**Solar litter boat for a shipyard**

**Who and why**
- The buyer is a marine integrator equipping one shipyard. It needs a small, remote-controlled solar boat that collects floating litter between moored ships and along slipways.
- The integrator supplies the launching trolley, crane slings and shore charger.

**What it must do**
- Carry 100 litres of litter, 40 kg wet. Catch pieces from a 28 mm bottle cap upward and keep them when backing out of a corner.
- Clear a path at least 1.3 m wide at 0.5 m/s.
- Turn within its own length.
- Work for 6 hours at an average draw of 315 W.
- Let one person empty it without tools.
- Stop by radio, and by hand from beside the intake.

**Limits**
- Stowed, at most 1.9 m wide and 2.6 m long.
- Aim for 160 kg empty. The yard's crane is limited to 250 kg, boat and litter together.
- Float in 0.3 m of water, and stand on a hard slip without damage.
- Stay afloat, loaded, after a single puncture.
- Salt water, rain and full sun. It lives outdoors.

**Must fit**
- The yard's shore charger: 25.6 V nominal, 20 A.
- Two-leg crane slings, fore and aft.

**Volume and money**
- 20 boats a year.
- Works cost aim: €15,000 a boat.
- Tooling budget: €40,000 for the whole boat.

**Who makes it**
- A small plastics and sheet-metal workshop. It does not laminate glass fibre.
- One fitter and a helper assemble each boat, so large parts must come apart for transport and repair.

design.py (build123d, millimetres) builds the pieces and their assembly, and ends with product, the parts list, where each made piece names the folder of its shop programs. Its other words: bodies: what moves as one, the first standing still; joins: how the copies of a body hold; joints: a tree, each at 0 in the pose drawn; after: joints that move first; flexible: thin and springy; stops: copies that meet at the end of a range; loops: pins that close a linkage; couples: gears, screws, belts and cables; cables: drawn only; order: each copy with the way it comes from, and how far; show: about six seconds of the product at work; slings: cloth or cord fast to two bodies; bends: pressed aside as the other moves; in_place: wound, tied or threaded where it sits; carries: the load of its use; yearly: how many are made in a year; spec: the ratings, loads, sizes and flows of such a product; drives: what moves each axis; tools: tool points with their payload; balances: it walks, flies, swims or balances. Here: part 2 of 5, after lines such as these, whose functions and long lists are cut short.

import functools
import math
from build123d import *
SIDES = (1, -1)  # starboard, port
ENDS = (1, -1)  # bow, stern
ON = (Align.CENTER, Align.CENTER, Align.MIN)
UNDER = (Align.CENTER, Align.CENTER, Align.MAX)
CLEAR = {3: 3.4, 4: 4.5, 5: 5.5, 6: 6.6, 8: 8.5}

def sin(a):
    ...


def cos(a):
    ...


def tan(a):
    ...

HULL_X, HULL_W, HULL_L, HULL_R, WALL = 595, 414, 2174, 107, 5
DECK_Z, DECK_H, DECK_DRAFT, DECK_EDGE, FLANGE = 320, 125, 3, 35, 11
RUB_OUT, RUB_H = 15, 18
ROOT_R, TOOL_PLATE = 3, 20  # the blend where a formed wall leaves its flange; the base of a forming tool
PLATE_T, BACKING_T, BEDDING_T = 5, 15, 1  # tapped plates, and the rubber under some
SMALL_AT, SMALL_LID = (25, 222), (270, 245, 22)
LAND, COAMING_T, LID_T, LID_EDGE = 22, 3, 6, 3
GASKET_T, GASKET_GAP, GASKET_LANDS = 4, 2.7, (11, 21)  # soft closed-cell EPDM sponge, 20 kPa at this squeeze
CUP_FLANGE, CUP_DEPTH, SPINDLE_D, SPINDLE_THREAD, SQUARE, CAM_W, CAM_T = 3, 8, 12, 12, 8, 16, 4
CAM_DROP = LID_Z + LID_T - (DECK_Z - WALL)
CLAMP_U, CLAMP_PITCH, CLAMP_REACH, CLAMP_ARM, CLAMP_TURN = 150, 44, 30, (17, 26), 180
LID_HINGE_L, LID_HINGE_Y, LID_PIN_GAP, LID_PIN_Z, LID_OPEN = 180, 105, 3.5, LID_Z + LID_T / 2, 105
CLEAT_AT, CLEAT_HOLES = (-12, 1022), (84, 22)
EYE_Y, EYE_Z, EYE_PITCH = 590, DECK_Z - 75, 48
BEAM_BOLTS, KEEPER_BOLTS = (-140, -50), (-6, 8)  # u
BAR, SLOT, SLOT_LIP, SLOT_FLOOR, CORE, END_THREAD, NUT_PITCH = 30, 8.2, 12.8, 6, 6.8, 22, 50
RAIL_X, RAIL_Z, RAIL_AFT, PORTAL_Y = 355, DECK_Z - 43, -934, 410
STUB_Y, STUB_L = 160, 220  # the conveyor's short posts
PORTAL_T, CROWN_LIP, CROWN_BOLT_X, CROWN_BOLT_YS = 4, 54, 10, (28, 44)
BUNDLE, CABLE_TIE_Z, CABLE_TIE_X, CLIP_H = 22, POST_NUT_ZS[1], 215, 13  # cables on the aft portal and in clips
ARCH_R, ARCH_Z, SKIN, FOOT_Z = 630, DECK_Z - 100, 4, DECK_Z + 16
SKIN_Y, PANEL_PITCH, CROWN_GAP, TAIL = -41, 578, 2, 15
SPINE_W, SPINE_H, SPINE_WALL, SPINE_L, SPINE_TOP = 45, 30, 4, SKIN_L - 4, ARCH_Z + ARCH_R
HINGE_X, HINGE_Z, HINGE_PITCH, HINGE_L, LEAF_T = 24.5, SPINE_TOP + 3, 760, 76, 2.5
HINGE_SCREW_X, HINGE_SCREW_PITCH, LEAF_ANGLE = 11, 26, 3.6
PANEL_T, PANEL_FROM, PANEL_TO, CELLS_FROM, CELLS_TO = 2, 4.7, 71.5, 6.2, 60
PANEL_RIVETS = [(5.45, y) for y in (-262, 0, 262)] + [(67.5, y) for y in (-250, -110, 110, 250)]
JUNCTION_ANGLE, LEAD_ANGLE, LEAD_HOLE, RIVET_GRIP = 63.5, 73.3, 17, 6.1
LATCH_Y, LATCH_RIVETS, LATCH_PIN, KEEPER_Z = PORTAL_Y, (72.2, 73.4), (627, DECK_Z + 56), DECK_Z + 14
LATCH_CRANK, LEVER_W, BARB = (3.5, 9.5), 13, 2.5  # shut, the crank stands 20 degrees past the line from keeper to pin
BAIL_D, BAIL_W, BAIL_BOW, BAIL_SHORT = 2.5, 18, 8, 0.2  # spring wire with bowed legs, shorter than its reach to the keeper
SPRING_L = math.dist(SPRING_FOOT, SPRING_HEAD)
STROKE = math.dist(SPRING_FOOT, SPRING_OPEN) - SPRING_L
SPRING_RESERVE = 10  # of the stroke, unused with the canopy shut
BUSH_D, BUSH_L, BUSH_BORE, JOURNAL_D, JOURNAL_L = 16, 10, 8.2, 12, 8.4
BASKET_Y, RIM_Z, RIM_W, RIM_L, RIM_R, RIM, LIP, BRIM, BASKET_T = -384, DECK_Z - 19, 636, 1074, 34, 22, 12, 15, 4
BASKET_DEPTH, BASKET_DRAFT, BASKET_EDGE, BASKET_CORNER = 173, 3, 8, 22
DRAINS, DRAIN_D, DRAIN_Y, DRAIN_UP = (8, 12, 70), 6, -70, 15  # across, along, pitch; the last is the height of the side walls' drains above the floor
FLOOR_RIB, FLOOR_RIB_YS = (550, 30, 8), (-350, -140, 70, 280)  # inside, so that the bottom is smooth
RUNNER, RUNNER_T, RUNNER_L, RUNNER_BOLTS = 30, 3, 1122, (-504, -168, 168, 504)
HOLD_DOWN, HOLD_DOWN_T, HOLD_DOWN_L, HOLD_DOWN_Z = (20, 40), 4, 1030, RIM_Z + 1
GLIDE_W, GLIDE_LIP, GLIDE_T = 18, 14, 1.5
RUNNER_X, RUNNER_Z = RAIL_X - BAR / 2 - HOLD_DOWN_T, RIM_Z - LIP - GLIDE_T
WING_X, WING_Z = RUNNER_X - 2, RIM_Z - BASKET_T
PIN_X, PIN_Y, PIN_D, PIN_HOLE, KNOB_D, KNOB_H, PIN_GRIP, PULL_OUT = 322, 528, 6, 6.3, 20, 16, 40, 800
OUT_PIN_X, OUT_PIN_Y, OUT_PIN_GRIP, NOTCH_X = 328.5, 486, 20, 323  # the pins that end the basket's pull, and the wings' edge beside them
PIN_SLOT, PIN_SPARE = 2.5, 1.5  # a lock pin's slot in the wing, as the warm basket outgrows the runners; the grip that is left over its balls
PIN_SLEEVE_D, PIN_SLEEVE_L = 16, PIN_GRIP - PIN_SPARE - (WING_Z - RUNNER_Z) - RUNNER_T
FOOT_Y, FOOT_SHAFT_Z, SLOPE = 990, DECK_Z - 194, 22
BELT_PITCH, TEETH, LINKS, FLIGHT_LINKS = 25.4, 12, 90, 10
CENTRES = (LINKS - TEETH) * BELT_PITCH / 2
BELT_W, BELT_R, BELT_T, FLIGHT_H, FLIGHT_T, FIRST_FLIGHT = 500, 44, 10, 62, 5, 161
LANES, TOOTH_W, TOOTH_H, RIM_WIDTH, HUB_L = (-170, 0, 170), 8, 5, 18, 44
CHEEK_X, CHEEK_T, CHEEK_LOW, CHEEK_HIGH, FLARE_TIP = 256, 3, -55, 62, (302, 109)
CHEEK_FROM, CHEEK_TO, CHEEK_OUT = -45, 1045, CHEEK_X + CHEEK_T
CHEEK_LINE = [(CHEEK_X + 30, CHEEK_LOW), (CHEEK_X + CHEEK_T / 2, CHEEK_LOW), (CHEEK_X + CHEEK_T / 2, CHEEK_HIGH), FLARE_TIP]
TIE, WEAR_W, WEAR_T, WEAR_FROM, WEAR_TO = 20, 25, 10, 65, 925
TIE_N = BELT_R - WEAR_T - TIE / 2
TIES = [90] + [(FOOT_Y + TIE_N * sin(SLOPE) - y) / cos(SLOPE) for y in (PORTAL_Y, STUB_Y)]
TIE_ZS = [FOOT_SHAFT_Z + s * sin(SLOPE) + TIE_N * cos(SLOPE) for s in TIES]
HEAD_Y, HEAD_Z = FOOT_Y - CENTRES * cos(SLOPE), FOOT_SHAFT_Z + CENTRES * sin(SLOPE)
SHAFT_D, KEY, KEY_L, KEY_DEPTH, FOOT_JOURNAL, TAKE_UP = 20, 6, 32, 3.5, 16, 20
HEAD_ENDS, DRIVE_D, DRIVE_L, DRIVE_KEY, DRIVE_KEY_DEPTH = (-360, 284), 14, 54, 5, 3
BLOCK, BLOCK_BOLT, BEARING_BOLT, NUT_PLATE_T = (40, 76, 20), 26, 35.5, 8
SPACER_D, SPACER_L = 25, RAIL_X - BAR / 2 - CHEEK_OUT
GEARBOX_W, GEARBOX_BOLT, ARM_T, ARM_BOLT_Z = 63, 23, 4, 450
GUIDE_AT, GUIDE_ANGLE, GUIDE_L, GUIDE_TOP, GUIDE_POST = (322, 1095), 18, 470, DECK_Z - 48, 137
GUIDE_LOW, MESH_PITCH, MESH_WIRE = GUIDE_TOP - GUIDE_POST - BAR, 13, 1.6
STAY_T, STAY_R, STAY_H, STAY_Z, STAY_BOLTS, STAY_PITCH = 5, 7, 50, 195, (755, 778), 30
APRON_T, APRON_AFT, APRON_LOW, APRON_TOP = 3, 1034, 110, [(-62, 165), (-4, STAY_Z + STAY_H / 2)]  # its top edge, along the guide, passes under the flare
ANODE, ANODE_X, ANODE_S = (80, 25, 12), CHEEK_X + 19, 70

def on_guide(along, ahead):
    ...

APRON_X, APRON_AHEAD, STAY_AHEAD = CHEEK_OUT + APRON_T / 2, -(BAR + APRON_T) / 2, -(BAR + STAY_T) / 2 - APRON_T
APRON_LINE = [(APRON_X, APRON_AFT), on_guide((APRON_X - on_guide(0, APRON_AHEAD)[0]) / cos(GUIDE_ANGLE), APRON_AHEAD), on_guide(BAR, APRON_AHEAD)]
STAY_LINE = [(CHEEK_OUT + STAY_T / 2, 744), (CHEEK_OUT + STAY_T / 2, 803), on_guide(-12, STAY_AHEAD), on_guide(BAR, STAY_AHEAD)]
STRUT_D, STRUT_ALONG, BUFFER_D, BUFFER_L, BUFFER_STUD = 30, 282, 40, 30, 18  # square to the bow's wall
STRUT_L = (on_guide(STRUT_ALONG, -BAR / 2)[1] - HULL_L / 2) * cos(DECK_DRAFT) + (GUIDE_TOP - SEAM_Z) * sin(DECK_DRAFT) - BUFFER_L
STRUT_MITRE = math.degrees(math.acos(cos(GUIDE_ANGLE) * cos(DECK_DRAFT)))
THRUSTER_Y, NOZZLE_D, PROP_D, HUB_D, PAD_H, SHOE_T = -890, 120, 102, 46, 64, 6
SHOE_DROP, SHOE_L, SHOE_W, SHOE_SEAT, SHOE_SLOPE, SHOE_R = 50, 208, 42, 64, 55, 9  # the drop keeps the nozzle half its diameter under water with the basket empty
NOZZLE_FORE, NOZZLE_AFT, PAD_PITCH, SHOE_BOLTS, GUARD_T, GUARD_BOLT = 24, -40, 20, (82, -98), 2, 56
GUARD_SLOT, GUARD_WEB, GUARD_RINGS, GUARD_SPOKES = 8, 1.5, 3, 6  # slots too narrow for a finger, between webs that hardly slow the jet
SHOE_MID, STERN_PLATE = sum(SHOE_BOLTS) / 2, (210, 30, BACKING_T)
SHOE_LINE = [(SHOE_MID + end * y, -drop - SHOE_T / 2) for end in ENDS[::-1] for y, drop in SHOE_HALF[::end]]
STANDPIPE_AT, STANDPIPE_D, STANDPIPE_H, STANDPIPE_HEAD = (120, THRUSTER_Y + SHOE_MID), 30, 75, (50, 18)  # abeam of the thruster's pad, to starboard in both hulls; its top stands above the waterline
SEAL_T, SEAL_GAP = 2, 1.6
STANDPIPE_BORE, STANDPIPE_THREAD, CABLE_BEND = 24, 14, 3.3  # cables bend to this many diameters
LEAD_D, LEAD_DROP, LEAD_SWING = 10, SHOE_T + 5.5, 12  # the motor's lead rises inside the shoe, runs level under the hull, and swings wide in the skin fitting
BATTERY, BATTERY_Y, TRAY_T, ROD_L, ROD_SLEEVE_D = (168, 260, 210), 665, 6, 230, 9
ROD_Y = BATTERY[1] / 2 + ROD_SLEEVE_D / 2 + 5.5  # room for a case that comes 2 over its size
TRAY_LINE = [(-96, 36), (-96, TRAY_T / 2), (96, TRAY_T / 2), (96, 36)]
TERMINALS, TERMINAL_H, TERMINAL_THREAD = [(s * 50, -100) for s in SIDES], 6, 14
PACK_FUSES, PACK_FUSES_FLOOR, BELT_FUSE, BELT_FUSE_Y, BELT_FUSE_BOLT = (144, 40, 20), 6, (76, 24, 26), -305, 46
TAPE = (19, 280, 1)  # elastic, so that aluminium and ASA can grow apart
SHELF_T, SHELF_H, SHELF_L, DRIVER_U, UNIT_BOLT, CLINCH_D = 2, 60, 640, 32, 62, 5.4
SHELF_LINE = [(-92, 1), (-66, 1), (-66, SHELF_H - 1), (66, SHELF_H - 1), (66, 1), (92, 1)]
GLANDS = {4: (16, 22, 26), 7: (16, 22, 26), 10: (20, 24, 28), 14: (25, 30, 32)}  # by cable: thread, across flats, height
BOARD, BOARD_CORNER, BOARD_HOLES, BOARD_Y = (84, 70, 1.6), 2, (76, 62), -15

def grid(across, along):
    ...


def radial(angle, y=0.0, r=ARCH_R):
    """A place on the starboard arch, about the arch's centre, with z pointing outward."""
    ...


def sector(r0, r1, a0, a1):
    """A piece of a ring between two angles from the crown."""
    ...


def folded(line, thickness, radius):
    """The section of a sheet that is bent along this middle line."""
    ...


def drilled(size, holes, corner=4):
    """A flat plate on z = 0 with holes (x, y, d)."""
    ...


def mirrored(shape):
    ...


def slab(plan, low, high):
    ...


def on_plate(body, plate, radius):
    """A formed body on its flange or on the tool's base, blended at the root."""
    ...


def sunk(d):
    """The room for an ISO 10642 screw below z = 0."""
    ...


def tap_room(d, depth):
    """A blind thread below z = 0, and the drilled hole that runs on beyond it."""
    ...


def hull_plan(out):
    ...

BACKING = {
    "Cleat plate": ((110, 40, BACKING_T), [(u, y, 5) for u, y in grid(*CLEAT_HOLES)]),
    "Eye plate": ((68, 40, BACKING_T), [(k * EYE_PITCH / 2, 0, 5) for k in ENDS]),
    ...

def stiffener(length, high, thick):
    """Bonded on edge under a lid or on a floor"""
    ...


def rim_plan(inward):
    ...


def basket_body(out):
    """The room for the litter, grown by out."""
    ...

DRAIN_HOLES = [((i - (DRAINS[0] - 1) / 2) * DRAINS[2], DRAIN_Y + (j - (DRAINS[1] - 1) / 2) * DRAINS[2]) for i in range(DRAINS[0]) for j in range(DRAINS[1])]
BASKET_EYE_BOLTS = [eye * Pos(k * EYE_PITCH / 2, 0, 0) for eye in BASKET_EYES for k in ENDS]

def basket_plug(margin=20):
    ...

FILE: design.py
def make_basket_rim():
    """Bonded under the basket's flange. Its wings slide between runners and hold-downs, and the lock pins pass through them.
    A long notch in each clears a stop pin, which its fore end meets when the basket is drawn"""
    with BuildPart() as rim:
        with BuildSketch(Plane.XY.offset(-LIP)):
            add(rim_plan(0))
            fore, aft = PIN_Y - KNOB_D / 2, -RIM_L / 2
            with Locations((0, (fore + aft) / 2)):
                RectangleRounded(2 * WING_X, fore - aft, 10)
            with Locations(*[(s * (NOTCH_X + BAR / 2), PULL_OUT / 2 + PIN_D / 2 - OUT_PIN_Y - 5) for s in SIDES]):
                RectangleRounded(BAR, PULL_OUT + 10, 2, mode=Mode.SUBTRACT)
            RectangleRounded(RIM_W - 2 * BRIM, RIM_L - 2 * BRIM, BASKET_CORNER + RIM - BRIM, mode=Mode.SUBTRACT)
            with Locations(*[(s * PIN_X, PIN_SLOT / 2 - PIN_Y) for s in SIDES]):
                SlotCenterToCenter(PIN_SLOT, CLEAR[PIN_D], rotation=90, mode=Mode.SUBTRACT)
        extrude(amount=LIP - BASKET_T)
    return rim.part


def make_floor_rib():
    """Stands on the basket's floor"""
    return stiffener(*FLOOR_RIB)


def make_basket():
    with BuildPart() as basket:
        add(on_plate(basket_body(BASKET_T), slab(rim_plan(0), -BASKET_T, 0), ROOT_R))
        add(basket_plug(), mode=Mode.SUBTRACT)
        with Locations(*[(x, y, -BASKET_DEPTH) for x, y in DRAIN_HOLES]):
            Cylinder(DRAIN_D / 2, 3 * BASKET_T, mode=Mode.SUBTRACT)
        with Locations(*[(0, y, DRAIN_UP - BASKET_DEPTH) for _, y in DRAIN_HOLES[:DRAINS[1]]]):  # through both side walls
            Cylinder(DRAIN_D / 2, RIM_W, rotation=(0, 90, 0), mode=Mode.SUBTRACT)
        with Locations(*BASKET_EYE_BOLTS):
            Cylinder(CLEAR[5] / 2, 3 * BASKET_T, mode=Mode.SUBTRACT)
    return basket.part


def rail_angle(wide, high, wall, length, top, pins):
    """An angle along z with its corner on the axis, x inboard and y down, drilled for the screws in the rail's slot and for pins at (x, z)."""
    with BuildPart() as angle:
        with BuildSketch():
            Rectangle(wide, wall, align=Align.MIN)
            Rectangle(wall, high, align=Align.MIN)
        extrude(amount=length / 2, both=True)
        with Locations(*[(0, top - RAIL_Z, z) for z in RUNNER_BOLTS]):
            Cylinder(CLEAR[6] / 2, 3 * wall, rotation=(0, 90, 0), mode=Mode.SUBTRACT)
        with Locations(*[(x, 0, z) for x, z in pins]):
            Cylinder(PIN_HOLE / 2, 3 * wall, rotation=(90, 0, 0), mode=Mode.SUBTRACT)
    return angle.part


# Drilled alike at both ends, so that each serves on either side
RUNNER_PINS = [(RUNNER_X - x, end * y) for x, y in ((PIN_X, PIN_Y), (OUT_PIN_X, OUT_PIN_Y)) for end in ENDS]
HOLD_DOWN_PINS = [(RAIL_X - BAR / 2 - OUT_PIN_X, end * OUT_PIN_Y) for end in ENDS]


def make_runner():
    return rail_angle(RUNNER, RUNNER, RUNNER_T, RUNNER_L, RUNNER_Z, RUNNER_PINS)


def make_hold_down():
    """Clamped between runner and rail. Its lip keeps the basket from floating up, and from tipping when it is drawn"""
    return rail_angle(*HOLD_DOWN, HOLD_DOWN_T, HOLD_DOWN_L, HOLD_DOWN_Z, HOLD_DOWN_PINS)


def sleeve(outer, bore, length):
    with BuildPart() as piece:
        Cylinder(outer / 2, length, align=ON)
        Hole(bore / 2)
    return piece.part


def make_basket_stop():
    """At the fore end of each runner"""
    return sleeve(KNOB_D, CLEAR[6], LIP)


def make_pin_sleeve():
    """Bonded under a runner; the lock pin's balls spring out below it."""
    return sleeve(PIN_SLEEVE_D, PIN_HOLE, PIN_SLEEVE_L)


# ---------------------------------------------------------------- conveyor: x across, -y up the slope, z square to the belt

def on_slope(y, z):
    """s and n of a point in the side view."""
    y, z = y - FOOT_Y, z - FOOT_SHAFT_Z
    return z * sin(SLOPE) - y * cos(SLOPE), y * sin(SLOPE) + z * cos(SLOPE)


@functools.cache
def make_starboard_side_plate():
    with BuildPart() as plate:
        extrude(Plane.XZ.offset(CHEEK_FROM) * folded(CHEEK_LINE, CHEEK_T, CHEEK_T + 1), amount=CHEEK_TO - CHEEK_FROM, dir=(0, -1, 0))
        with BuildSketch(Plane.YZ.offset(CHEEK_X)):
            SlotCenterToCenter(TAKE_UP, SHAFT_D + 2)
            with Locations((0, BLOCK_BOLT), (0, -BLOCK_BOLT)):
                SlotCenterToCenter(TAKE_UP, CLEAR[6])
            with Locations((-CENTRES, 0)):
                Circle(SHAFT_D / 2 + 3)
            with Locations(*[(-CENTRES + k * BEARING_BOLT, 0) for k in ENDS]):
                Circle(CLEAR[8] / 2)
            with Locations(*[(-s, n) for s, n in (on_slope(y, STAY_Z) for y in STAY_BOLTS)]):
                Circle(CLEAR[6] / 2)
            with Locations(*[(-s, TIE_N) for s in TIES]):
                Circle(4.5)
        extrude(amount=CHEEK_T, mode=Mode.SUBTRACT)
        with Locations(*[(ANODE_X, -ANODE_S + k * NUT_PITCH / 2, CHEEK_LOW) for k in ENDS]):
            Cylinder(CLEAR[6] / 2, 3 * CHEEK_T, mode=Mode.SUBTRACT)
    return plate.part


def make_port_side_plate():
    return mirrored(make_starboard_side_plate())


def make_cross_tie():
    """Holds the side plates apart and carries the wear strips"""
    with BuildPart() as tie:
        Box(2 * CHEEK_X, TIE, TIE)
        with Locations(*[Pos(s * CHEEK_X, 0) * Rot(0, 90 * s, 0) for s in SIDES]):
            add(tap_room(8, END_THREAD), mode=Mode.SUBTRACT)
        with Locations(*[(x, 0) for x in LANES]):
            Hole(2.5)
    return tie.part


WEAR_SINK, STRIP_SINK = 1, 13.2  # how far the screws' heads lie under the belt, and the countersink that gives it


def make_wear_strip():
    """Hard anodised; it carries the upper run, which its sloped ends lead on either way"""
    lead = WEAR_T / 2
    with BuildPart() as strip:
        with BuildSketch(Plane.YZ):
            Polygon((-WEAR_TO - lead, -WEAR_T), (-WEAR_FROM + lead, -WEAR_T), (-WEAR_FROM - lead, 0), (-WEAR_TO + lead, 0), align=None)
        extrude(amount=WEAR_W / 2, both=True)
        with Locations(*[(0, -s) for s in TIES]):
            CounterSinkHole(CLEAR[5] / 2, STRIP_SINK / 2, counter_sink_angle=90)
    return strip.part


def make_spacer():
    """Between side plate and post"""
    return sleeve(SPACER_D, CLEAR[8], SPACER_L)


# Keyseats: place along the shaft, width, radius of the floor
LANE_SEATS = [(x, KEY, SHAFT_D / 2 - KEY_DEPTH) for x in LANES]
DRIVE_SEAT = (HEAD_ENDS[0] + DRIVE_L / 2, DRIVE_KEY, DRIVE_D / 2 - DRIVE_KEY_DEPTH)


def keyed_shaft(steps, seats):
    """A shaft along x from steps (from, to, diameter), with keyseats on top."""
    with BuildPart() as shaft:
        for x0, x1, d in steps:
            with BuildSketch(Plane.YZ.offset(x0)):
                Circle(d / 2)
            extrude(amount=x1 - x0)
        rims = shaft.edges().filter_by(GeomType.CIRCLE)
        chamfer([e for e in rims if e.radius > SHAFT_D / 2 - 0.1 or e.arc_center.X < steps[0][0] + 0.1 or e.arc_center.X > steps[-1][1] - 0.1], 0.8)
        for x, width, floor in seats:
            with BuildSketch(Plane.XY.offset(floor)):
                with Locations((x, 0)):
                    SlotOverall(KEY_L, width)
            extrude(amount=KEY, mode=Mode.SUBTRACT)
    return shaft.part


def make_head_shaft():
    """Bright bar 20 h9 in the flange bearings, turned to 14 for the gearbox, DIN 6885 keys"""
    neck = HEAD_ENDS[0] + DRIVE_L
    return keyed_shaft([(HEAD_ENDS[0], neck, DRIVE_D), (neck, HEAD_ENDS[1], SHAFT_D)], LANE_SEATS + [DRIVE_SEAT])


FOOT_SHOULDER, FOOT_END = CHEEK_OUT - 1, CHEEK_OUT + BLOCK[2]


def make_foot_shaft():
    """Runs wet in the acetal blocks"""
    return keyed_shaft([(-FOOT_END, -FOOT_SHOULDER, FOOT_JOURNAL), (-FOOT_SHOULDER, FOOT_SHOULDER, SHAFT_D), (FOOT_SHOULDER, FOOT_END, FOOT_JOURNAL)], LANE_SEATS)


BLOCK_BORE = FOOT_JOURNAL + 0.3


def make_foot_bearing():
    """A water-lubricated block that slides in the side plate's slots for the take-up"""
    with BuildPart() as block:
        add(drilled(BLOCK, [(0, 0, BLOCK_BORE)] + [(0, k * BLOCK_BOLT, CLEAR[6]) for k in ENDS], 8))
    return block.part


def make_take_up_plate():
    """Hangs on the foot shaft inside the belt, where no spanner could hold a nut"""
    with BuildPart() as plate:
        add(drilled(*BACKING["Take-up plate"], 8))
        Hole(SHAFT_D / 2 + 1)
    return plate.part


def make_stay_plate():
    """Bonded inside a side plate; takes the bolts of a guide's stay"""
    return drilled(*BACKING["Stay plate"])


GEARBOX_BOLTS = grid(2 * GEARBOX_BOLT, 2 * GEARBOX_BOLT)


def make_torque_arm():
    """From the gearbox, about the head shaft, to the port conveyor post"""
    post = STUB_Y - HEAD_Y
    with BuildPart() as arm:
        with BuildSketch() as sketch:
            Polygon((-36, -36), (36, -36), (post - 14, ARM_BOLT_Z - HEAD_Z - 14), (post + 14, ARM_BOLT_Z - HEAD_Z - 14), (post + 14, 8), (36, 36), (-36, 36), align=None)
            fillet(sketch.vertices(), 6)
            Circle(15, mode=Mode.SUBTRACT)
            with Locations(*GEARBOX_BOLTS, (post, ARM_BOLT_Z - HEAD_Z)):
                Circle(CLEAR[6] / 2 + 0.2, mode=Mode.SUBTRACT)
            with Locations((post, TIE_ZS[2] - HEAD_Z)):
                Circle(4.5, mode=Mode.SUBTRACT)
        extrude(amount=ARM_T)
    return arm.part


def make_guide_stay():
    """From the side plate to a guide's inner post; turned over, it serves to port."""
    with BuildPart() as stay:
        extrude(folded(STAY_LINE, STAY_T, STAY_R), amount=STAY_H / 2, both=True)
        with Locations(*[(CHEEK_OUT, y) for y in STAY_BOLTS]):
            Cylinder(CLEAR[6] / 2, 3 * STAY_T, rotation=(0, 90, 0), mode=Mode.SUBTRACT)
        with Locations(*[Pos(*on_guide(BAR / 2, STAY_AHEAD), k * STAY_PITCH / 2) * Rot(0, 0, GUIDE_ANGLE) for k in ENDS]):
            Cylinder(CLEAR[6] / 2, 3 * STAY_T, rotation=(90, 0, 0), mode=Mode.SUBTRACT)
    return stay.part


@functools.cache
def make_starboard_apron():
    """Clamped under the stay, it closes the gap from guide to side plate above and below the waterline"""
    (_, low), (_, high) = APRON_TOP
    with BuildPart() as apron:
        extrude(Plane.XY.offset(APRON_LOW) * folded(APRON_LINE, APRON_T, APRON_T + 1), amount=high - APRON_LOW, dir=(0, 0, 1))
        with BuildSketch(Plane(GUIDE_AT, x_dir=(cos(GUIDE_ANGLE), sin(GUIDE_ANGLE), 0), z_dir=(sin(GUIDE_ANGLE), -cos(GUIDE_ANGLE), 0))):
            Polygon((-GUIDE_L, low), *APRON_TOP, (-GUIDE_L, high), align=None)
            with Locations(*[(BAR / 2, STAY_Z + k * STAY_PITCH / 2) for k in ENDS]):
                Circle(CLEAR[6] / 2)
        extrude(amount=2 * BAR, mode=Mode.SUBTRACT)
    return apron.part


def make_port_apron():
    return mirrored(make_starboard_apron())


STRUT_TIP = Pos(0, 0, STRUT_L) * Rot(0, -STRUT_MITRE, 0)


def make_guide_strut():
    """From a rubber buffer on the bow to the top bar; it takes a knock on the guide off the stay"""
    with BuildPart() as strut:
        Cylinder(STRUT_D / 2, STRUT_L + STRUT_D, align=ON)
        split(bisect_by=Plane(STRUT_TIP), keep=Keep.BOTTOM)
        with Locations(STRUT_TIP, Rot(180, 0, 0)):
            add(tap_room(8, END_THREAD), mode=Mode.SUBTRACT)
    return strut.part


# ---------------------------------------------------------------- thruster mounts and electrics

PAD_SINK, SHOE_WAY = 9.4, 14
PAD_BOLTS = [(x, SHOE_MID + y) for x, y in grid(PAD_PITCH, PAD_PITCH)]
GUARD_BOLTS = [(GUARD_BOLT * cos(a), GUARD_BOLT * sin(a)) for a in range(45, 360, 90)]


def make_thruster_shoe():
    """A strap bent to a trough. Four screws hold the thruster's pad under its seat, through which the lead rises; two hold its feet to the hull."""
    with BuildPart() as shoe:
        extrude(Plane.YZ * folded(SHOE_LINE, SHOE_T, SHOE_R), amount=SHOE_W / 2, both=True)
        corners = shoe.edges().filter_by(Axis.Z).group_by(Axis.Y)
        fillet(corners[0] + corners[-1], SHOE_T)
        with Locations(*[(0, y) for y in SHOE_BOLTS]):
            Hole(CLEAR[6] / 2)
        with Locations((0, SHOE_MID, -SHOE_DROP)):
            Hole(SHOE_WAY / 2)
        with Locations(*[(x, y, -SHOE_DROP) for x, y in PAD_BOLTS]):
            CounterSinkHole(CLEAR[4] / 2, PAD_SINK / 2, counter_sink_angle=90)
    return shoe.part


def make_inlet_guard():
    """Keeps bags, rope and fingers out of the nozzle. One closes each end, as the thruster also runs astern."""
    eye = HUB_D / 2 + 0.5
    with BuildPart() as guard:
        with BuildSketch():
            Circle(NOZZLE_D / 2)
            for k in range(GUARD_RINGS, 0, -1):
                r = eye + k * (GUARD_WEB + GUARD_SLOT)
                Circle(r, mode=Mode.SUBTRACT)
                Circle(r - GUARD_SLOT)
            with PolarLocations(GUARD_BOLT / 2, GUARD_SPOKES, start_angle=90):
                Rectangle(GUARD_BOLT, GUARD_T)
            Circle(eye, mode=Mode.SUBTRACT)
            with Locations(*GUARD_BOLTS):
                Circle(CLEAR[3] / 2, mode=Mode.SUBTRACT)
        extrude(amount=GUARD_T)
    return guard.part


def make_battery_tray():
    with BuildPart() as tray:
        extrude(Plane.XZ * folded(TRAY_LINE, TRAY_T, TRAY_T + 1), amount=ROD_Y + 12, both=True)
        with Locations((0, ROD_Y), (0, -ROD_Y)):
            Hole(3)
    return tray.part


def make_battery_clamp():
    with BuildPart() as clamp:
        with BuildSketch():
            RectangleRounded(30, 2 * ROD_Y + 20, 4)
            with Locations((0, ROD_Y), (0, -ROD_Y)):
                SlotCenterToCenter(3, CLEAR[6], rotation=90, mode=Mode.SUBTRACT)
        extrude(amount=PLATE_T)
    return clamp.part


DRIVER_BOLTS = [(s * DRIVER_U, -SMALL_AT[1] + k * UNIT_BOLT) for s in SIDES for k in ENDS]
CHARGER_BOLTS = [(s * DRIVER_U, SMALL_AT[1] + k * UNIT_BOLT) for s in SIDES for k in ENDS]
FUSE_BOLTS = [(s * BELT_FUSE_BOLT, BELT_FUSE_Y) for s in SIDES]


def make_shelf():
    """Keeps the charger and the drivers out of the bilge, and spreads their heat."""
    with BuildPart() as shelf:
        extrude(Plane.XZ * folded(SHELF_LINE, SHELF_T, SHELF_T), amount=SHELF_L / 2, both=True)
        with Locations(*[(u, y, SHELF_H) for u, y in DRIVER_BOLTS + CHARGER_BOLTS + FUSE_BOLTS]):
            Cylinder(CLINCH_D / 2, 3 * SHELF_T, mode=Mode.SUBTRACT)
    return shelf.part


def make_control_board():
    return drilled(BOARD, [(x, y, 3.2) for x, y in grid(*BOARD_HOLES)], BOARD_CORNER)

# ---------------------------------------------------------------- standard parts

def screw(kind, d, length):
    """ISO 7380 "button", ISO 4762 "cap", ISO 10642 "sunk" or a "pan" head, about the face that bears."""
    across, high = {"button": {4: (7.6, 2.2), 5: (9.5, 2.75), 6: (10.5, 3.3), 8: (14, 4.4)}, "cap": {3: (5.5, 3), 4: (7, 4), 6: (10, 6), 8: (13, 8)},
                    "pan": {3: (5.6, 2.4)}, "sunk": {d: (2.24 * d, 0)}}[kind][d]
    with BuildPart() as piece:
        Cylinder(d / 2, length, align=UNDER)
        if kind == "sunk":
            Cone(d / 2, across / 2, 0.62 * d, align=UNDER)
        elif kind == "cap":
            Cylinder(across / 2, high, align=ON)
        else:
            Cone(across / 2, across / 3, high, align=ON)
        with BuildSketch(Plane.XY.offset(high)):
            RegularPolygon(0.32 * d, 6, major_radius=False)
        extrude(amount=-0.4 * d, mode=Mode.SUBTRACT)
    return piece.part


def lock_nut(d):
    flats, body, high = {5: (8, 4.7, 6.2), 6: (10, 5.2, 7), 8: (13, 6.8, 9.2)}[d]
    with BuildPart() as nut:
        with BuildSketch():
            RegularPolygon(flats / 2, 6, major_radius=False)
        extrude(amount=body)
        Cylinder(0.45 * flats, high, align=ON)
        Hole(d / 2)
    return nut.part


def clinch_nut():
    """M4, its shank below z = 0."""
    with BuildPart() as nut:
        Cylinder(3.95, 2, align=ON)
        Cylinder(CLINCH_D / 2, 0.9, align=UNDER)
        Hole(2)
    return nut.part


def plain_rod(d, length, socket=0):
    with BuildPart() as rod:
        Cylinder(d / 2, length, align=UNDER)
        if socket:
            with BuildSketch():
                RegularPolygon(socket / 2, 6, major_radius=False)
            extrude(amount=-0.4 * d, mode=Mode.SUBTRACT)
    return rod.part


def rivet(grip):
    """A closed blind rivet with a wide head, drawn as a solid one"""
    with BuildPart() as piece:
        Cylinder(2, grip, align=UNDER)
        Cone(3.5, 1.5, 2, align=ON)
        with Locations((0, 0, -grip)):
            Cone(1.5, 3.5, 2, align=UNDER)
    return piece.part


def key(width):
    """DIN 6885 A, on the floor of its seat."""
    with BuildPart() as piece:
        with BuildSketch():
            SlotOverall(KEY_L, width)
        extrude(amount=width)
    return piece.part


def slot_nut(holes):
    """For slot 8, along x, below the bar's face at z = 0."""
    lip = SLOT_LIP - BAR / 2
    half = [(3.9, -0.7), (3.9, lip), (7.8, lip), (7.8, lip - 2.6), (5.4, lip - 5)]
    with BuildPart() as nut:
        with BuildSketch(Plane.YZ):
            Polygon(*half, *[(-y, z) for y, z in half[::-1]], align=None)
        extrude(amount=holes[0] + 10, both=True)
        with Locations(*[(x, 0) for x in holes]):
            Hole(3)
    return nut.part


def make_end_cap():
    """Its ribbed peg is drawn plain"""
    with BuildPart() as cap:
        with BuildSketch():
            RectangleRounded(BAR, BAR, 2)
        extrude(amount=3)
        Cylinder(CORE / 2 + 0.02, 8, align=UNDER)
    return cap.part


def make_cable_tie():
    """Round a bar, the portal plate on it and the cables that lie on its +x face, without its head"""
    with BuildPart() as tie:
        with BuildSketch():
            with Locations((BUNDLE / 2, 0)):
                RectangleRounded(BAR + BUNDLE + 2.6, BAR + PORTAL_T + 2.6, 2.8)
                RectangleRounded(BAR + BUNDLE, BAR + PORTAL_T, 1.5, mode=Mode.SUBTRACT)
        extrude(amount=2.4, both=True)
    return tie.part


def cable_clip():
    """A bonded mount with its tie closed; the cable runs along x."""
    with BuildPart() as clip:
        Box(20, 20, 2, align=ON)
        Box(5, 6, CLIP_H, align=ON)
        with Locations((0, 0, CLIP_H)):
            Cylinder(5, 5, rotation=(0, 90, 0))
            Cylinder(3.7, 5, rotation=(0, 90, 0), mode=Mode.SUBTRACT)
    return clip.part


def lock_pin(grip):
    """A ball-lock pin, its balls drawn in."""
    with BuildPart() as pin:
        Cylinder(KNOB_D / 2, KNOB_H, align=ON)
        Cylinder(PIN_D / 2, grip + 7, align=UNDER)
        chamfer(pin.edges().group_by(Axis.Z)[0] + pin.edges().group_by(Axis.Z)[-1], 1)
        Cylinder(4, KNOB_H + 3, align=ON)
    return pin.part


def gland(cable):
    """Its rubber insert is drawn closed on the cable."""
    return fitting(*GLANDS[cable], cable + 0.2)


def fitting(thread, flats, high, bore):
    """A gland or vent with a hexagon, its thread pointing to -z."""
    with BuildPart() as piece:
        Cylinder(thread / 2, 12, align=UNDER)
        with BuildSketch():
            RegularPolygon(flats / 2, 6, major_radius=False)
        extrude(amount=5)
        Cone(flats / 2 - 0.5, flats / 2 - 2, high, align=ON)
        if bore:
            Hole(bore / 2)
    return piece.part


def hexagon_nut(thread, flats, high):
    with BuildPart() as nut:
        with BuildSketch():
            RegularPolygon(flats / 2, 6, major_radius=False)
        extrude(amount=high)
        Hole(thread / 2)
    return nut.part


def make_standpipe():
    """A cast skin fitting about the hull's outer face, in whose head the motor's lead sweeps upward. Its nut clamps hull and seal, and a gland closes its top"""
    neck, bend = STANDPIPE_H - STANDPIPE_THREAD, CABLE_BEND * LEAD_D
    turn = 90 + math.degrees(math.atan2(LEAD_SWING, neck + LEAD_DROP))
    mouth = LEAD_SWING - bend * tan(turn / 2)
    with BuildPart() as pipe:
        with Locations((0, 0, -SEAL_GAP)):
            Cone(STANDPIPE_HEAD[0] / 2 - 6, STANDPIPE_HEAD[0] / 2, STANDPIPE_HEAD[1], align=UNDER)
            Cylinder(STANDPIPE_D / 2, STANDPIPE_H + SEAL_GAP, align=ON)
        with Locations((0, 0, STANDPIPE_H)):
            Hole(GLANDS[LEAD_D][0] / 2, STANDPIPE_THREAD)
        Cylinder(STANDPIPE_BORE / 2, neck, align=ON, mode=Mode.SUBTRACT)
        with BuildSketch(Plane.YZ.offset(mouth)):
            with Locations((0, -LEAD_DROP)):
                Circle(LEAD_D / 2 + 0.3)
        revolve(axis=Axis((mouth, 0, bend - LEAD_DROP), (0, -1, 0)), revolution_arc=90, mode=Mode.SUBTRACT)
    return pipe.part


SOCKET_FLANGE, SOCKET_NOSE = 4, 16


def deck_socket(thread, deep, high):
    """Screwed into the gland plate; its plug's ring goes on the nose"""
    with BuildPart() as socket:
        Cylinder(thread / 2, deep, align=UNDER)
        Cylinder(thread / 2, SOCKET_NOSE, align=ON)
        with BuildSketch():
            RegularPolygon(thread / 2 + 4, 6, major_radius=False)
        extrude(amount=SOCKET_FLANGE)
    return socket.part


def cable_plug(thread, deep, high):
    """About the foot of its socket"""
    with BuildPart() as plug:
        with Locations((0, 0, SOCKET_FLANGE + 1)):
            Cylinder(thread / 2 + 4, SOCKET_NOSE, align=ON)
            Cone(thread / 2 + 2, thread / 2 - 2, high - SOCKET_FLANGE - 1, align=ON)
        Cylinder(thread / 2, SOCKET_NOSE, align=ON, mode=Mode.SUBTRACT)
    return plug.part


def make_anode():
    """Screwed to bare metal"""
    with BuildPart() as anode:
        add(drilled(ANODE, [(k * NUT_PITCH / 2, 0, CLEAR[6]) for k in ENDS], 10))
        fillet(anode.faces().sort_by(Axis.Z)[-1].outer_wire().edges(), 4)
    return anode.part


def make_strut_buffer():
    """Its base plate is bonded to the bow"""
    with BuildPart() as buffer:
        Cylinder(BUFFER_D / 2, BUFFER_L, align=ON)
        Cylinder(4, BUFFER_L + BUFFER_STUD, align=ON)
    return buffer.part


def make_glide_strip():
    """A J-section clipped over a runner's edge, between stop and pin sleeve; x inboard and y down from that edge"""
    with BuildPart() as strip:
        with BuildSketch():
            Polygon((-GLIDE_W, -GLIDE_T), (GLIDE_T, -GLIDE_T), (GLIDE_T, RUNNER_T + GLIDE_T), (-GLIDE_LIP, RUNNER_T + GLIDE_T),
                    (-GLIDE_LIP, RUNNER_T), (0, RUNNER_T), (0, 0), (-GLIDE_W, 0), align=None)
        extrude(amount=HOLD_DOWN_L / 2, both=True)
    return strip.part


# ---------------------------------------------------------------- bought deck fittings

def make_rub_strip():
    """A U-section pushed over the two flanges."""
    with BuildPart() as strip:
        extrude(hull_plan(RUB_OUT), amount=RUB_H / 2, both=True)
        fillet(strip.edges().group_by(Axis.Z)[0] + strip.edges().group_by(Axis.Z)[-1], 5)
        extrude(hull_plan(ROOT_R), amount=RUB_H, both=True, mode=Mode.SUBTRACT)
        extrude(hull_plan(FLANGE), amount=WALL, both=True, mode=Mode.SUBTRACT)
    return strip.part


def make_cleat():
    with BuildPart() as cleat:
        with BuildSketch():
            RectangleRounded(110, 42, 8)
        extrude(amount=4)
        with Locations((24, 0), (-24, 0)):
            Cylinder(7, 58, align=ON)
        fillet(cleat.edges().group_by(Axis.Z)[-1], 3)
        with Locations((0, 0, 30)):
            Cylinder(2.5, 112, rotation=(0, 90, 0))
        with Locations(*[(u, y, 4) for u, y in grid(*CLEAT_HOLES)]):
            add(sunk(5), mode=Mode.SUBTRACT)
    return cleat.part


def make_lifting_eye():
    """A diamond pad with its loop; x points down the wall."""
    with BuildPart() as eye:
        with BuildSketch() as sketch:
            Polygon((-42, 0), (0, -23), (42, 0), (0, 23), align=None)
            fillet(sketch.vertices(), 6)
        extrude(amount=4)
        with Locations((0, 0, 13)):
            Torus(12, 3, rotation=(90, 0, 0))
        split(bisect_by=Plane.XY)
        with Locations(*[(k * EYE_PITCH / 2, 0, 4) for k in ENDS]):
            add(sunk(5), mode=Mode.SUBTRACT)
    return eye.part


def make_lifting_ring():
    with BuildPart() as piece:
        Torus(19, 3)
    return piece.part


CLAMP_HUB, CLAMP_PIVOT = 10, 5  # radii


def make_clamp_foot():
    """A plate on the deck, and a post with the headed pivot on which the arm swings clear of the lid."""
    low, high = CLAMP_ARM
    with BuildPart() as foot:
        add(drilled((24, CLAMP_PITCH + 18, 5), [(0, k * CLAMP_PITCH / 2, CLEAR[5]) for k in ENDS]))
        Cylinder(CLAMP_HUB, low - 0.1, align=ON)
        Cylinder(CLAMP_PIVOT, high + 0.1, align=ON)
        with Locations((0, 0, high + 0.1)):
            Cylinder(CLAMP_PIVOT + 3, 2.5, align=ON)
    return foot.part


def make_clamp_arm():
    """Holds a thumb screw over the lid."""
    low, high = CLAMP_ARM
    with BuildPart() as arm:
        with BuildSketch(Plane.XY.offset(low)):
            Circle(CLAMP_HUB)
            with Locations((-CLAMP_REACH / 2, 0)):
                SlotCenterToCenter(CLAMP_REACH, 15)
        extrude(amount=high - low)
        Hole(CLAMP_PIVOT + 0.05)
        with Locations((-CLAMP_REACH, 0)):
            Hole(3)
    return arm.part


def make_thumb_screw():
    """Its tip stands on z = 0."""
    with BuildPart() as piece:
        Cylinder(3, 17, align=ON)
        with BuildSketch(Plane.XY.offset(17)):
            SlotOverall(34, 11, rotation=90)
            Circle(8)
        extrude(amount=10)
    return piece.part


def latch_cup(flange, body, reach):
    """Of a flush quarter-turn latch, below the lid's top. The spindle's O-ring is left out"""
    with BuildPart() as cup:
        Cylinder(flange / 2 - 0.1, CUP_FLANGE, align=UNDER)
        Cylinder(body / 2 - 0.1, CUP_DEPTH + 3, align=UNDER)
        Cylinder(SPINDLE_D / 2 + 2.5, CAM_DROP - 0.1, align=UNDER)
        CounterBoreHole(SPINDLE_D / 2 + 0.02, body / 2 - 2, CUP_DEPTH)
    return cup.part


def latch_handle(flange, body, reach):
    """The tapered lever that lies across the cup, and its spindle, which ends in a square for the cam."""
    root, tip = body / 7, body / 14
    with BuildPart() as handle:
        with BuildSketch(Plane.XY.offset(-CUP_DEPTH)):
            ends = (root + 2.5 - body / 2, root), (body / 2 - 2.5 - tip, tip)
            Polygon(*[(x, k * half) for k in (-1, 1) for x, half in ends[::-k]], align=None)
            for x, half in ends:
                with Locations((x, 0)):
                    Circle(half)
        extrude(amount=CUP_DEPTH)
        with BuildSketch(Plane.XY.offset(-CUP_DEPTH + 2)):
            Circle(SPINDLE_D / 2)
        extrude(amount=CUP_DEPTH - 2 - CAM_DROP)
        with Locations((0, 0, -CAM_DROP)):
            Box(SQUARE, SQUARE, CAM_T - 0.2, align=UNDER)
        with Locations((0, 0, -CAM_DROP - CAM_T)):
            Cylinder(2.5, SPINDLE_THREAD, align=ON, mode=Mode.SUBTRACT)
    return handle.part


def latch_cam(flange, body, reach):
    """Below the deck's underside. Its ramps draw the lid down on the gasket"""
    ramp = GASKET_T - GASKET_GAP + 0.2
    with BuildPart() as cam:
        with BuildSketch():
            Circle(CAM_W / 2)
            Rectangle(reach, CAM_W, align=(Align.MIN, Align.CENTER))
            Rectangle(SQUARE + 0.05, SQUARE + 0.05, mode=Mode.SUBTRACT)
        extrude(amount=-CAM_T)
        with BuildSketch(Plane.YZ.offset(CAM_W / 2)):
            for k in ENDS:
                Polygon(*[(k * 2, 0), (k * CAM_W / 2, -ramp), (k * CAM_W / 2, 0)][::k], align=None)
        extrude(amount=reach, mode=Mode.SUBTRACT)
    return cam.part


KNUCKLE, HINGE_PIN = 3, 1.5  # radii


def make_lid_hinge_base():
    """About the pin, x outboard: bonded on the deck"""
    foot = DECK_Z - LID_PIN_Z
    with BuildPart() as base:
        with BuildSketch(Plane.XZ):
            Polygon((-16, foot), (-1, foot), (-1, -4), (-5, -4), (-16, foot + 3), align=None)
        extrude(amount=LID_HINGE_L / 2, both=True)
        with BuildSketch(*[Plane.XZ.offset(k * 2 * LID_HINGE_L / 5) for k in (-1, 0, 1)]):
            Circle(KNUCKLE)
            Polygon((-6, -5), (-1, -5), (-1, 0), (-KNUCKLE, 0), align=None)
            Circle(HINGE_PIN, mode=Mode.SUBTRACT)
        extrude(amount=LID_HINGE_L / 10, both=True)
    return base.part


def make_lid_hinge_pin():
    """It is drifted out to take the lid off"""
    with BuildPart() as pin:
        Cylinder(HINGE_PIN, LID_HINGE_L, rotation=(90, 0, 0))
    return pin.part


def make_lid_hinge_leaf():
    """About the pin: bonded under the lid, outside the gasket"""
    under, tip = -LID_T / 2, LID_PIN_GAP + GASKET_LANDS[0] - 1
    with BuildPart() as leaf:
        with BuildSketch(Plane.XZ):
            Polygon((2, under - 2), (tip, under - 2), (tip, under), (2, under), align=None)
        extrude(amount=LID_HINGE_L / 2, both=True)
        with BuildSketch(*[Plane.XZ.offset(k * LID_HINGE_L / 5) for k in ENDS]):
            Circle(KNUCKLE)
            Polygon((0, 0), (0, -2.5), (2, under - 2), (2.8, under - 2), (2.8, 0), align=None)
            Circle(HINGE_PIN + 0.05, mode=Mode.SUBTRACT)
        extrude(amount=LID_HINGE_L / 10 - 0.3, both=True)
    return leaf.part


def make_guide_mesh():
    """Welded mesh in an edge trim that fills the bars' slots and holds it flush with their front faces; x along the guide, z ahead."""
    wide, high, deep, wall = GUIDE_L - 2 * BAR, GUIDE_POST, BAR / 2 - SLOT_FLOOR - 0.2, 2
    across, up = round(wide / MESH_PITCH), round(high / MESH_PITCH)
    step = (wide - 2 * wall) / across, (high - 2 * wall) / up
    holes = [at * Wire.make_rect(step[0] - MESH_WIRE, step[1] - MESH_WIRE) for at in GridLocations(*step, across, up)]
    with BuildPart() as mesh:
        with BuildSketch() as trim:
            Rectangle(wide + 2 * deep, high + 2 * deep)
            chamfer(trim.vertices(), deep)
        extrude(amount=SLOT / 2 - 0.05, both=True)
        Box(wide - 0.2, high - 0.2, BAR / 2, align=ON)
        Box(wide - 2 * wall, high - 2 * wall, BAR, mode=Mode.SUBTRACT)
        add(Solid.extrude(Pos(0, 0, BAR / 2) * Face(Wire.make_rect(wide - wall, high - wall), holes), (0, 0, -MESH_WIRE)), clean=False)
    return mesh.part


# ---------------------------------------------------------------- bought parts of the canopy

def make_solar_panel():
    """The laminate's backing. It is only riveted, through wide holes, so that it can grow in the sun."""
    with BuildPart() as panel:
        extrude(Plane.XZ * sector(ARCH_R, ARCH_R + PANEL_T, PANEL_FROM, PANEL_TO), amount=PANEL_PITCH / 2 - 2, both=True)
        with Locations(*[radial(a, y) for a, y in PANEL_RIVETS]):
            Cylinder(2.5, 10, mode=Mode.SUBTRACT)
    return panel.part


def make_solar_cells():
    """Three strings of nine cells, joined by their ribbons."""
    r, wide, step = ARCH_R + PANEL_T, (PANEL_PITCH - 12) / 3, (CELLS_TO - CELLS_FROM) / 9
    with BuildPart() as cells:
        extrude(Plane.XZ * sector(r, r + 0.6, CELLS_FROM, CELLS_TO), amount=1.5 * wide, both=True)
        with Locations(*[radial(CELLS_FROM + i * step, k * wide, r) for i in range(1, 9) for k in (-1, 0, 1)]):
            Box(1.6, wide - 20, 4, mode=Mode.SUBTRACT)
        extrude([Plane.XZ.offset(k * wide / 2) * sector(r - 1, r + 1, CELLS_FROM + 1, CELLS_TO - 1).face() for k in ENDS], amount=1.5, both=True, mode=Mode.SUBTRACT)
    return cells.part


def make_junction_box():
    with BuildPart() as box:
        with BuildSketch(radial(JUNCTION_ANGLE, 0, ARCH_R)):
            RectangleRounded(60, 72, 8)
        extrude(amount=20)
        with Locations(*[radial(JUNCTION_ANGLE, k * 18, ARCH_R + 11) * Pos(36, 0, 0) for k in ENDS]):
            Cylinder(7, 22, rotation=(0, 90, 0))
        Cylinder(ARCH_R + PANEL_T, 100, rotation=(90, 0, 0), mode=Mode.SUBTRACT)
    return box.part


def make_grommet():
    with BuildPart() as grommet:
        with BuildSketch(Plane.XZ):
            r = LEAD_HOLE / 2
            Polygon((7, 1.5), (r + 2, 1.5), (r + 2, 0), (r, 0), (r, -SKIN - 0.1), (r + 2, -SKIN - 0.1), (r + 2, -SKIN - 1.5), (7, -SKIN - 1.5), align=None)
        revolve(axis=Axis.Z)
    return grommet.part


def make_string_plug():
    with BuildPart() as plug:
        Box(24, 50, 46, align=UNDER)
    return plug.part


def make_fixed_leaf():
    """About the pin, with the outer knuckles."""
    with BuildPart() as leaf:
        with Locations((-HINGE_X + 0.5, 0, SPINE_TOP - HINGE_Z)):
            Box(HINGE_X - 0.5 - KNUCKLE - 0.5, HINGE_L, LEAF_T, align=(Align.MIN, Align.CENTER, Align.MIN))
        with Locations(*[(0, k * 2 * HINGE_L / 5, 0) for k in (-1, 0, 1)]):
            Cylinder(KNUCKLE, HINGE_L / 5, rotation=(90, 0, 0))
            with Locations((-2.5, 0, SPINE_TOP - HINGE_Z)):
                Box(4, HINGE_L / 5, LEAF_T, align=ON)
        Cylinder(HINGE_PIN, HINGE_L, rotation=(90, 0, 0))
        with Locations(*[(HINGE_SCREW_X - HINGE_X, k * HINGE_SCREW_PITCH, SPINE_TOP - HINGE_Z + LEAF_T) for k in (-1, 0, 1)]):
            add(sunk(4), mode=Mode.SUBTRACT)
    return leaf.part


def make_moving_leaf():
    """About the pin; it lies on the skin."""
    seat, play = Pos(-HINGE_X, 0, ARCH_Z - HINGE_Z) * radial(LEAF_ANGLE), 0.3
    with BuildPart() as leaf:
        with Locations(seat * Pos(-0.5, 0, 0)):
            Box(21, HINGE_L, LEAF_T, align=ON)
        with Locations(*[(0, k * HINGE_L / 5, 0) for k in ENDS]):
            Cylinder(KNUCKLE, HINGE_L / 5 - 2 * play, rotation=(90, 0, 0))
        with Locations(*[seat * Pos(-12, k * HINGE_L / 5, 0) for k in ENDS]):
            Box(4, HINGE_L / 5 - 2 * play, LEAF_T, align=ON)
        Cylinder(HINGE_PIN + 0.05, HINGE_L, rotation=(90, 0, 0), mode=Mode.SUBTRACT)
        with Locations(*[seat * Pos(0, k * HINGE_SCREW_PITCH, LEAF_T) for k in (-1, 0, 1)]):
            add(sunk(4), mode=Mode.SUBTRACT)
    return leaf.part


def make_latch_base():
    """About the lever's pin: a plate on the skin, the lug that holds the pin, and the heel against which the bail pulls the shut lever"""
    centre = Pos(-LATCH_PIN[0], 0, ARCH_Z - LATCH_PIN[1])
    with BuildPart() as base:
        extrude(centre * Plane.XZ.location * sector(ARCH_R, ARCH_R + 2, PANEL_TO + 0.2, 77.5), amount=9, both=True)
        with BuildSketch(Plane.XZ):
            Polygon((-13, -10), (0, -3), (0, 3), (-18, 9), align=None)
            Circle(3.5)
            Polygon((-12, -12), (-11, -18), (0, -18), (-1.25, -13), align=None)
        extrude(amount=3, both=True)
        Cylinder(1.5, LEVER_W, rotation=(90, 0, 0))
        with Locations(*[centre * radial(a) for a in LATCH_RIVETS]):
            Cylinder(2.1, 8, mode=Mode.SUBTRACT)
    return base.part


def make_latch_lever():
    """A channel that hangs down when shut. Above its pin it carries the bail, whose pull then holds it shut."""
    with BuildPart() as lever:
        with BuildSketch(Plane.XZ):
            Polygon((-4, -2), (2, -26), (7, -34), (9, -33), (6, -24), (6, 9), (0.7, 10), align=None)
            with Locations(LATCH_CRANK):
                Circle(3)
                Circle(BAIL_D / 2 + 0.05, mode=Mode.SUBTRACT)
            Circle(1.55, mode=Mode.SUBTRACT)
        extrude(amount=LEVER_W / 2, both=True)
        with Locations((0, 0, -8)):
            Box(20, 6.2, 24, align=ON, mode=Mode.SUBTRACT)
    return lever.part


def make_latch_bail():
    """A loop of spring wire, about the lever's pin: its ends turn in the lever, and its bar lies behind the keeper's barb."""
    crank, bar = Vector(LATCH_CRANK[0], 0, LATCH_CRANK[1]), Vector(0, 0, KEEPER_Z + BAIL_SHORT - BAIL_D / 2 - LATCH_PIN[1])
    half = [crank + (0, 3.4, 0), crank + (0, BAIL_W / 2, 0), (crank + bar) / 2 + (BAIL_BOW, BAIL_W / 2, 0), bar + (0, BAIL_W / 2, 0)]
    with BuildPart() as bail:
        with BuildLine():
            FilletPolyline(*half, *[(p.X, -p.Y, p.Z) for p in half[::-1]], radius=2.5)
        with BuildSketch(Plane(half[0], z_dir=(0, 1, 0))):
            Circle(BAIL_D / 2)
        sweep()
    return bail.part


def make_latch_keeper():
    """On the deck, about the pontoon's middle."""
    back, lip = LATCH_PIN[0] - HULL_X - BAIL_D / 2, KEEPER_Z - DECK_Z
    barb = back + BAIL_D + 1.5
    with BuildPart() as keeper:
        with BuildSketch(Plane.XZ):
            Polygon((-13, 0), (back, 0), (back, lip), (barb, lip), (barb, lip - BARB), (barb + 2, lip - BARB), (barb + 2, lip + 2), (back - 2, lip + 2), (back - 2, 2), (-13, 2), align=None)
        extrude(amount=6, both=True)
        with Locations(*[(u, 0) for u in KEEPER_BOLTS]):
            Hole(CLEAR[4] / 2)
    return keeper.part


PISTON = 22 + SPRING_RESERVE  # from the tube's eye to the piston, shut


def spring_eye():
    with BuildPart() as eye:
        Cylinder(10.5, JOURNAL_L - 0.4, rotation=(90, 0, 0))
        Cylinder(JOURNAL_D / 2 + 0.05, JOURNAL_L, rotation=(90, 0, 0), mode=Mode.SUBTRACT)
    return eye.part


def make_gas_spring_rod():
    with BuildPart() as rod:
        add(spring_eye())
        with Locations((0, 0, 8)):
            Cylinder(3.9, SPRING_L - PISTON - 9, align=ON)
        with Locations((0, 0, SPRING_L - PISTON)):
            Cylinder(7.5, 8, align=UNDER)
    return rod.part


def make_gas_spring_tube():
    with BuildPart() as tube:
        add(spring_eye())
        with Locations((0, 0, -8)):
            Cylinder(3.9, 11, align=UNDER)
        with Locations((0, 0, -16)):
            Cylinder(9.5, STROKE + PISTON + 4, align=UNDER)
        with Locations((0, 0, SPRING_RESERVE - PISTON)):
            Cylinder(7.55, SPRING_RESERVE + STROKE + 8, align=UNDER, mode=Mode.SUBTRACT)
            Cylinder(3.95, SPRING_L, align=UNDER, mode=Mode.SUBTRACT)
    return tube.part


def make_spring_lock():
    """A tube on the rod, drawn pressed straight. At full stroke the spring's cylinder leaves it, and it tips under the cylinder's end"""
    foot, tip = 14, SPRING_L - PISTON - 22
    with BuildPart() as lock:
        with Locations((0, 0, foot)):
            Cylinder(11.5, tip - foot, align=ON)
            Cylinder(3.9, 4, align=ON, mode=Mode.SUBTRACT)
        with Locations((0, 0, foot + 4)):
            Cylinder(10, tip, align=ON, mode=Mode.SUBTRACT)
    return lock.part


# ---------------------------------------------------------------- bought parts of the conveyor

def flight_places():
    """Where each flight stands along the belt, on the line between the shafts' centres, z outward."""
    bend, places = TEETH * BELT_PITCH / 2, []
    for k in range(LINKS // FLIGHT_LINKS):
        back, way = divmod((FIRST_FLIGHT + k * FLIGHT_LINKS * BELT_PITCH) % (LINKS * BELT_PITCH), CENTRES + bend)
        run = Pos(0, -CENTRES, 0) * Rot(180, 0, 0) if back else Pos()
        places.append(run * Pos(0, -min(way, CENTRES), 0) * Rot(180 * max(way - CENTRES, 0) / bend, 0, 0))
    return places


def make_belt():
    """Flush-grid modules. The sprockets' teeth run in three tracks; the pockets that they drive are left out"""
    rows = [-(k + 0.5) * BELT_PITCH for k in range(round(CENTRES / BELT_PITCH))]
    roots = [at.position.Y for at in flight_places()]
    slots = [Wire.make_rect(9, 15).moved(Pos(x, y)) for x in range(-240, 241, 20) for y in rows if all(abs(y - root) > 11 for root in roots)]
    with BuildPart() as belt:
        with BuildSketch(Plane.YZ):
            with Locations((-CENTRES / 2, 0)):
                SlotCenterToCenter(CENTRES, 2 * (BELT_R + BELT_T))
                SlotCenterToCenter(CENTRES, 2 * BELT_R, mode=Mode.SUBTRACT)
        extrude(amount=BELT_W / 2, both=True)
        with BuildSketch(*[Plane.YZ.offset(x) for x in LANES]):
            with Locations((-CENTRES / 2, 0)):
                SlotCenterToCenter(CENTRES, 2 * (BELT_R + TOOTH_H))
        extrude(amount=TOOTH_W / 2 + 1, both=True, mode=Mode.SUBTRACT)
        with Locations(*[at * Pos(0, 0, BELT_R + BELT_T - 1) for at in flight_places()]):
            Box(BELT_W, FLIGHT_T, FLIGHT_H + 1, align=ON)
        add([Solid.extrude(Face(slot).moved(Pos(0, 0, BELT_R - 1)), (0, 0, BELT_T + 2)) for slot in slots], clean=False, mode=Mode.SUBTRACT)
    return belt.part


SET_SCREW_X, SET_SCREW_L, HUB_R = 13, 12, 25


def make_sprocket():
    """Twelve teeth, bore 20, keyway 6 and an M6 set screw over the key."""
    with BuildPart() as sprocket:
        Cylinder(BELT_R - 0.05, RIM_WIDTH, rotation=(0, 90, 0))
        with BuildSketch(Plane.YZ):
            with PolarLocations(BELT_R, TEETH):
                Polygon((-1, -6), (TOOTH_H - 0.2, -2), (TOOTH_H - 0.2, 2), (-1, 6), align=None)
        extrude(amount=TOOTH_W / 2, both=True)
        Cylinder(HUB_R, HUB_L, rotation=(0, 90, 0))
        Cylinder(SHAFT_D / 2, HUB_L, rotation=(0, 90, 0), mode=Mode.SUBTRACT)
        Box(HUB_L, KEY, SHAFT_D / 2 + 2.8, align=ON, mode=Mode.SUBTRACT)
        with Locations((SET_SCREW_X, 0, 0)):
            Cylinder(3, 30, align=ON, mode=Mode.SUBTRACT)
    return sprocket.part


def make_bearing_housing():
    """A KFL004 flange on z = 0, with the outer ring."""
    with BuildPart() as housing:
        with BuildSketch():
            SlotCenterToCenter(2 * BEARING_BOLT, 19)
            Circle(27.5)
        extrude(amount=8)
        Cylinder(24, 16, align=ON)
        Hole(14.05)
        with Locations((0, 0, 8)):
            Cylinder(17.05, 6.1, mode=Mode.SUBTRACT)
        with Locations((BEARING_BOLT, 0), (-BEARING_BOLT, 0)):
            Hole(5)
    return housing.part


COLLAR_SCREW = Pos(0, 0, 20) * Rot(0, -90, 0)


def make_bearing_ring():
    """The inner ring with its balls and its locking collar."""
    with BuildPart() as piece:
        with Locations((0, 0, 1)):
            Cylinder(14, 23, align=ON)
        with Locations((0, 0, 8)):
            Cylinder(17, 6)
        Hole(SHAFT_D / 2)
        with Locations(COLLAR_SCREW):
            Cylinder(2.5, SHAFT_D, align=ON, mode=Mode.SUBTRACT)
    return piece.part


def make_gearmotor():
    """A size 30 worm box about its output, x from its outer face inward; the motor points aft."""
    with BuildPart() as unit:
        with BuildSketch(Plane.YZ):
            with Locations((0, 8)):
                RectangleRounded(80, 96, 10)
        extrude(amount=GEARBOX_W)
        with BuildSketch(Plane.XZ.offset(38)):
            with Locations((GEARBOX_W / 2, 30)):
                Circle(30)
        extrude(amount=140)
        Cylinder(12.55, 2 * GEARBOX_W, rotation=(0, 90, 0), mode=Mode.SUBTRACT)
        with Locations((GEARBOX_W / 2, 0, 0)):
            Cylinder(24.05, 12.1, rotation=(0, 90, 0), mode=Mode.SUBTRACT)
        with Locations(*[(0, y, z) for y, z in GEARBOX_BOLTS]):
            Cylinder(3, 24, rotation=(0, 90, 0), mode=Mode.SUBTRACT)
    return unit.part


def make_gearmotor_output():
    """The hollow shaft with the worm wheel."""
    with BuildPart() as hollow:
        with Locations((GEARBOX_W / 2, 0, 0)):
            Cylinder(12.5, GEARBOX_W - 1, rotation=(0, 90, 0))
            Cylinder(24, 12, rotation=(0, 90, 0))
            Cylinder(DRIVE_D / 2, GEARBOX_W, rotation=(0, 90, 0), mode=Mode.SUBTRACT)
            Box(GEARBOX_W, DRIVE_KEY, DRIVE_D / 2 + 2.3, align=ON, mode=Mode.SUBTRACT)
    return hollow.part


# ---------------------------------------------------------------- the flooded thruster, along y about its propeller

def turned(*outline):
    """Points (radius, y) turned about y."""
    with BuildPart() as piece:
        with BuildSketch():
            Polygon(*outline, align=None)
        revolve(axis=Axis.Y)
    return piece.part


def bullet(start, tip):
    with BuildPart() as cone:
        with BuildSketch():
            with BuildLine():
                TangentArc((HUB_D / 2, start), (3, tip), tangent=(0, tip - start))
                Polyline((3, tip), (0, tip), (0, start), (HUB_D / 2, start))
            make_face()
        revolve(axis=Axis.Y)
    return cone.part


def make_thruster_nozzle():
    """The duct with its mounting pad and the bosses of its guards, and the tail cone on three struts. The motor's lead leaves the pad's middle."""
    bore, r = PROP_D / 2 + 1, NOZZLE_D / 2
    with BuildPart() as nozzle:
        add(turned((bore, NOZZLE_FORE), (r, NOZZLE_FORE), (r, 0), (bore + 3, NOZZLE_AFT), (bore, NOZZLE_AFT)))
        with BuildSketch(Plane.XY.offset(PAD_H)):
            with Locations((0, SHOE_MID)):
                RectangleRounded(34, 36, 7)
        extrude(amount=bore + 0.5 - PAD_H)
        with BuildSketch(Plane.XZ):
            with Locations(*GUARD_BOLTS):
                Circle(3.5)
        extrude(amount=-NOZZLE_AFT)
        add(bullet(-25, -68))
        with Locations(*[Rot(0, a, 0) * Pos(0, -33, 12) for a in (0, 120, 240)]):
            Box(3, 12, bore - 11, align=ON)
        with Locations(*[(x, y, PAD_H) for x, y in PAD_BOLTS]):
            Hole(2, 9.5)
        with Locations(*[(x, y, z) for x, z in GUARD_BOLTS for y in (NOZZLE_FORE, NOZZLE_AFT)]):
            Cylinder(1.5, 20, rotation=(90, 0, 0), mode=Mode.SUBTRACT)
    return nozzle.part


def make_thruster_base():
    """Four arms, and the tube that carries the stator outside and the bearings inside."""
    with BuildPart() as base:
        add(turned((4, -14), (7, -14), (7, 9), (HUB_D / 2, 9), (HUB_D / 2, NOZZLE_FORE), (12, NOZZLE_FORE), (12, 16), (4, 16)))
        with Locations(*[Rot(0, a, 0) * Pos(0, 18, 20) for a in range(0, 360, 90)]):
            Box(4, 11, PROP_D / 2, align=ON)
        Cylinder(PROP_D / 2 + 1, 100, rotation=(90, 0, 0), mode=Mode.INTERSECT)
    return base.part


def make_thruster_nose():
    return bullet(NOZZLE_FORE, 72)


def make_thruster_stator():
    """Nine potted teeth."""
    with BuildPart() as stator:
        with BuildSketch(Plane.XZ.offset(-6)):
            Circle(17)
            Circle(7, mode=Mode.SUBTRACT)
            with PolarLocations(15, 9):
                Rectangle(8, 2.5, mode=Mode.SUBTRACT)
        extrude(amount=20)
    return stator.part


def make_thruster_bearing():
    """A flanged polymer bush."""
    return turned((2.55, 1), (6, 1), (6, 0), (4, 0), (4, -7), (2.55, -7))


def make_thruster_rotor():
    """Shaft, collar and the iron bell with its twelve magnets."""
    with BuildPart() as rotor:
        add(turned((0, -19), (21, -19), (21, 7), (19.5, 7), (19.5, -16), (5, -16), (5, -15.1), (2.5, -15.1), (2.5, 17.1), (5, 17.1), (5, 22), (0, 22)))
        with Locations(*[Rot(0, a, 0) * Pos(0, -4, 17.5) for a in range(0, 360, 30)]):
            Box(7.5, 20, 2.5, align=ON)
    return rotor.part


@functools.cache
def make_right_propeller():
    """Three blades of 80 pitch on a hub that is screwed over the bell."""
    with BuildPart() as blade:
        for r, chord in ((18, 26), (36, 34), (PROP_D / 2 - 1.5, 20)):
            with BuildSketch(Plane.XY.offset(r)):
                with Locations((0, -7)):
                    SlotOverall(chord, 2.2, rotation=-math.degrees(math.atan2(80, 2 * math.pi * r)))
        loft()
    with BuildPart() as propeller:
        add(turned((0, -22), (HUB_D / 2, -22), (HUB_D / 2, 7), (0, 7)))
        with Locations(*[Rot(0, a, 0) for a in (0, 120, 240)]):
            add(blade.part)
        add(turned((0, -19), (21, -19), (21, 8), (0, 8)), mode=Mode.SUBTRACT)
    return propeller.part


def make_left_propeller():
    return mirrored(make_right_propeller())


# ---------------------------------------------------------------- bought electrics

def make_foam_tape():
    with BuildPart() as tape:
        Box(*TAPE, align=ON)
    return tape.part


def make_battery():
    with BuildPart() as battery:
        with BuildSketch():
            RectangleRounded(*BATTERY[:2], 8)
        extrude(amount=BATTERY[2])
        with Locations(*[(x, y, BATTERY[2]) for x, y in TERMINALS]):
            Cylinder(12, TERMINAL_H, align=ON)
        with Locations(*[(x, y, BATTERY[2] + TERMINAL_H) for x, y in TERMINALS]):
            Hole(4, TERMINAL_THREAD)
    return battery.part
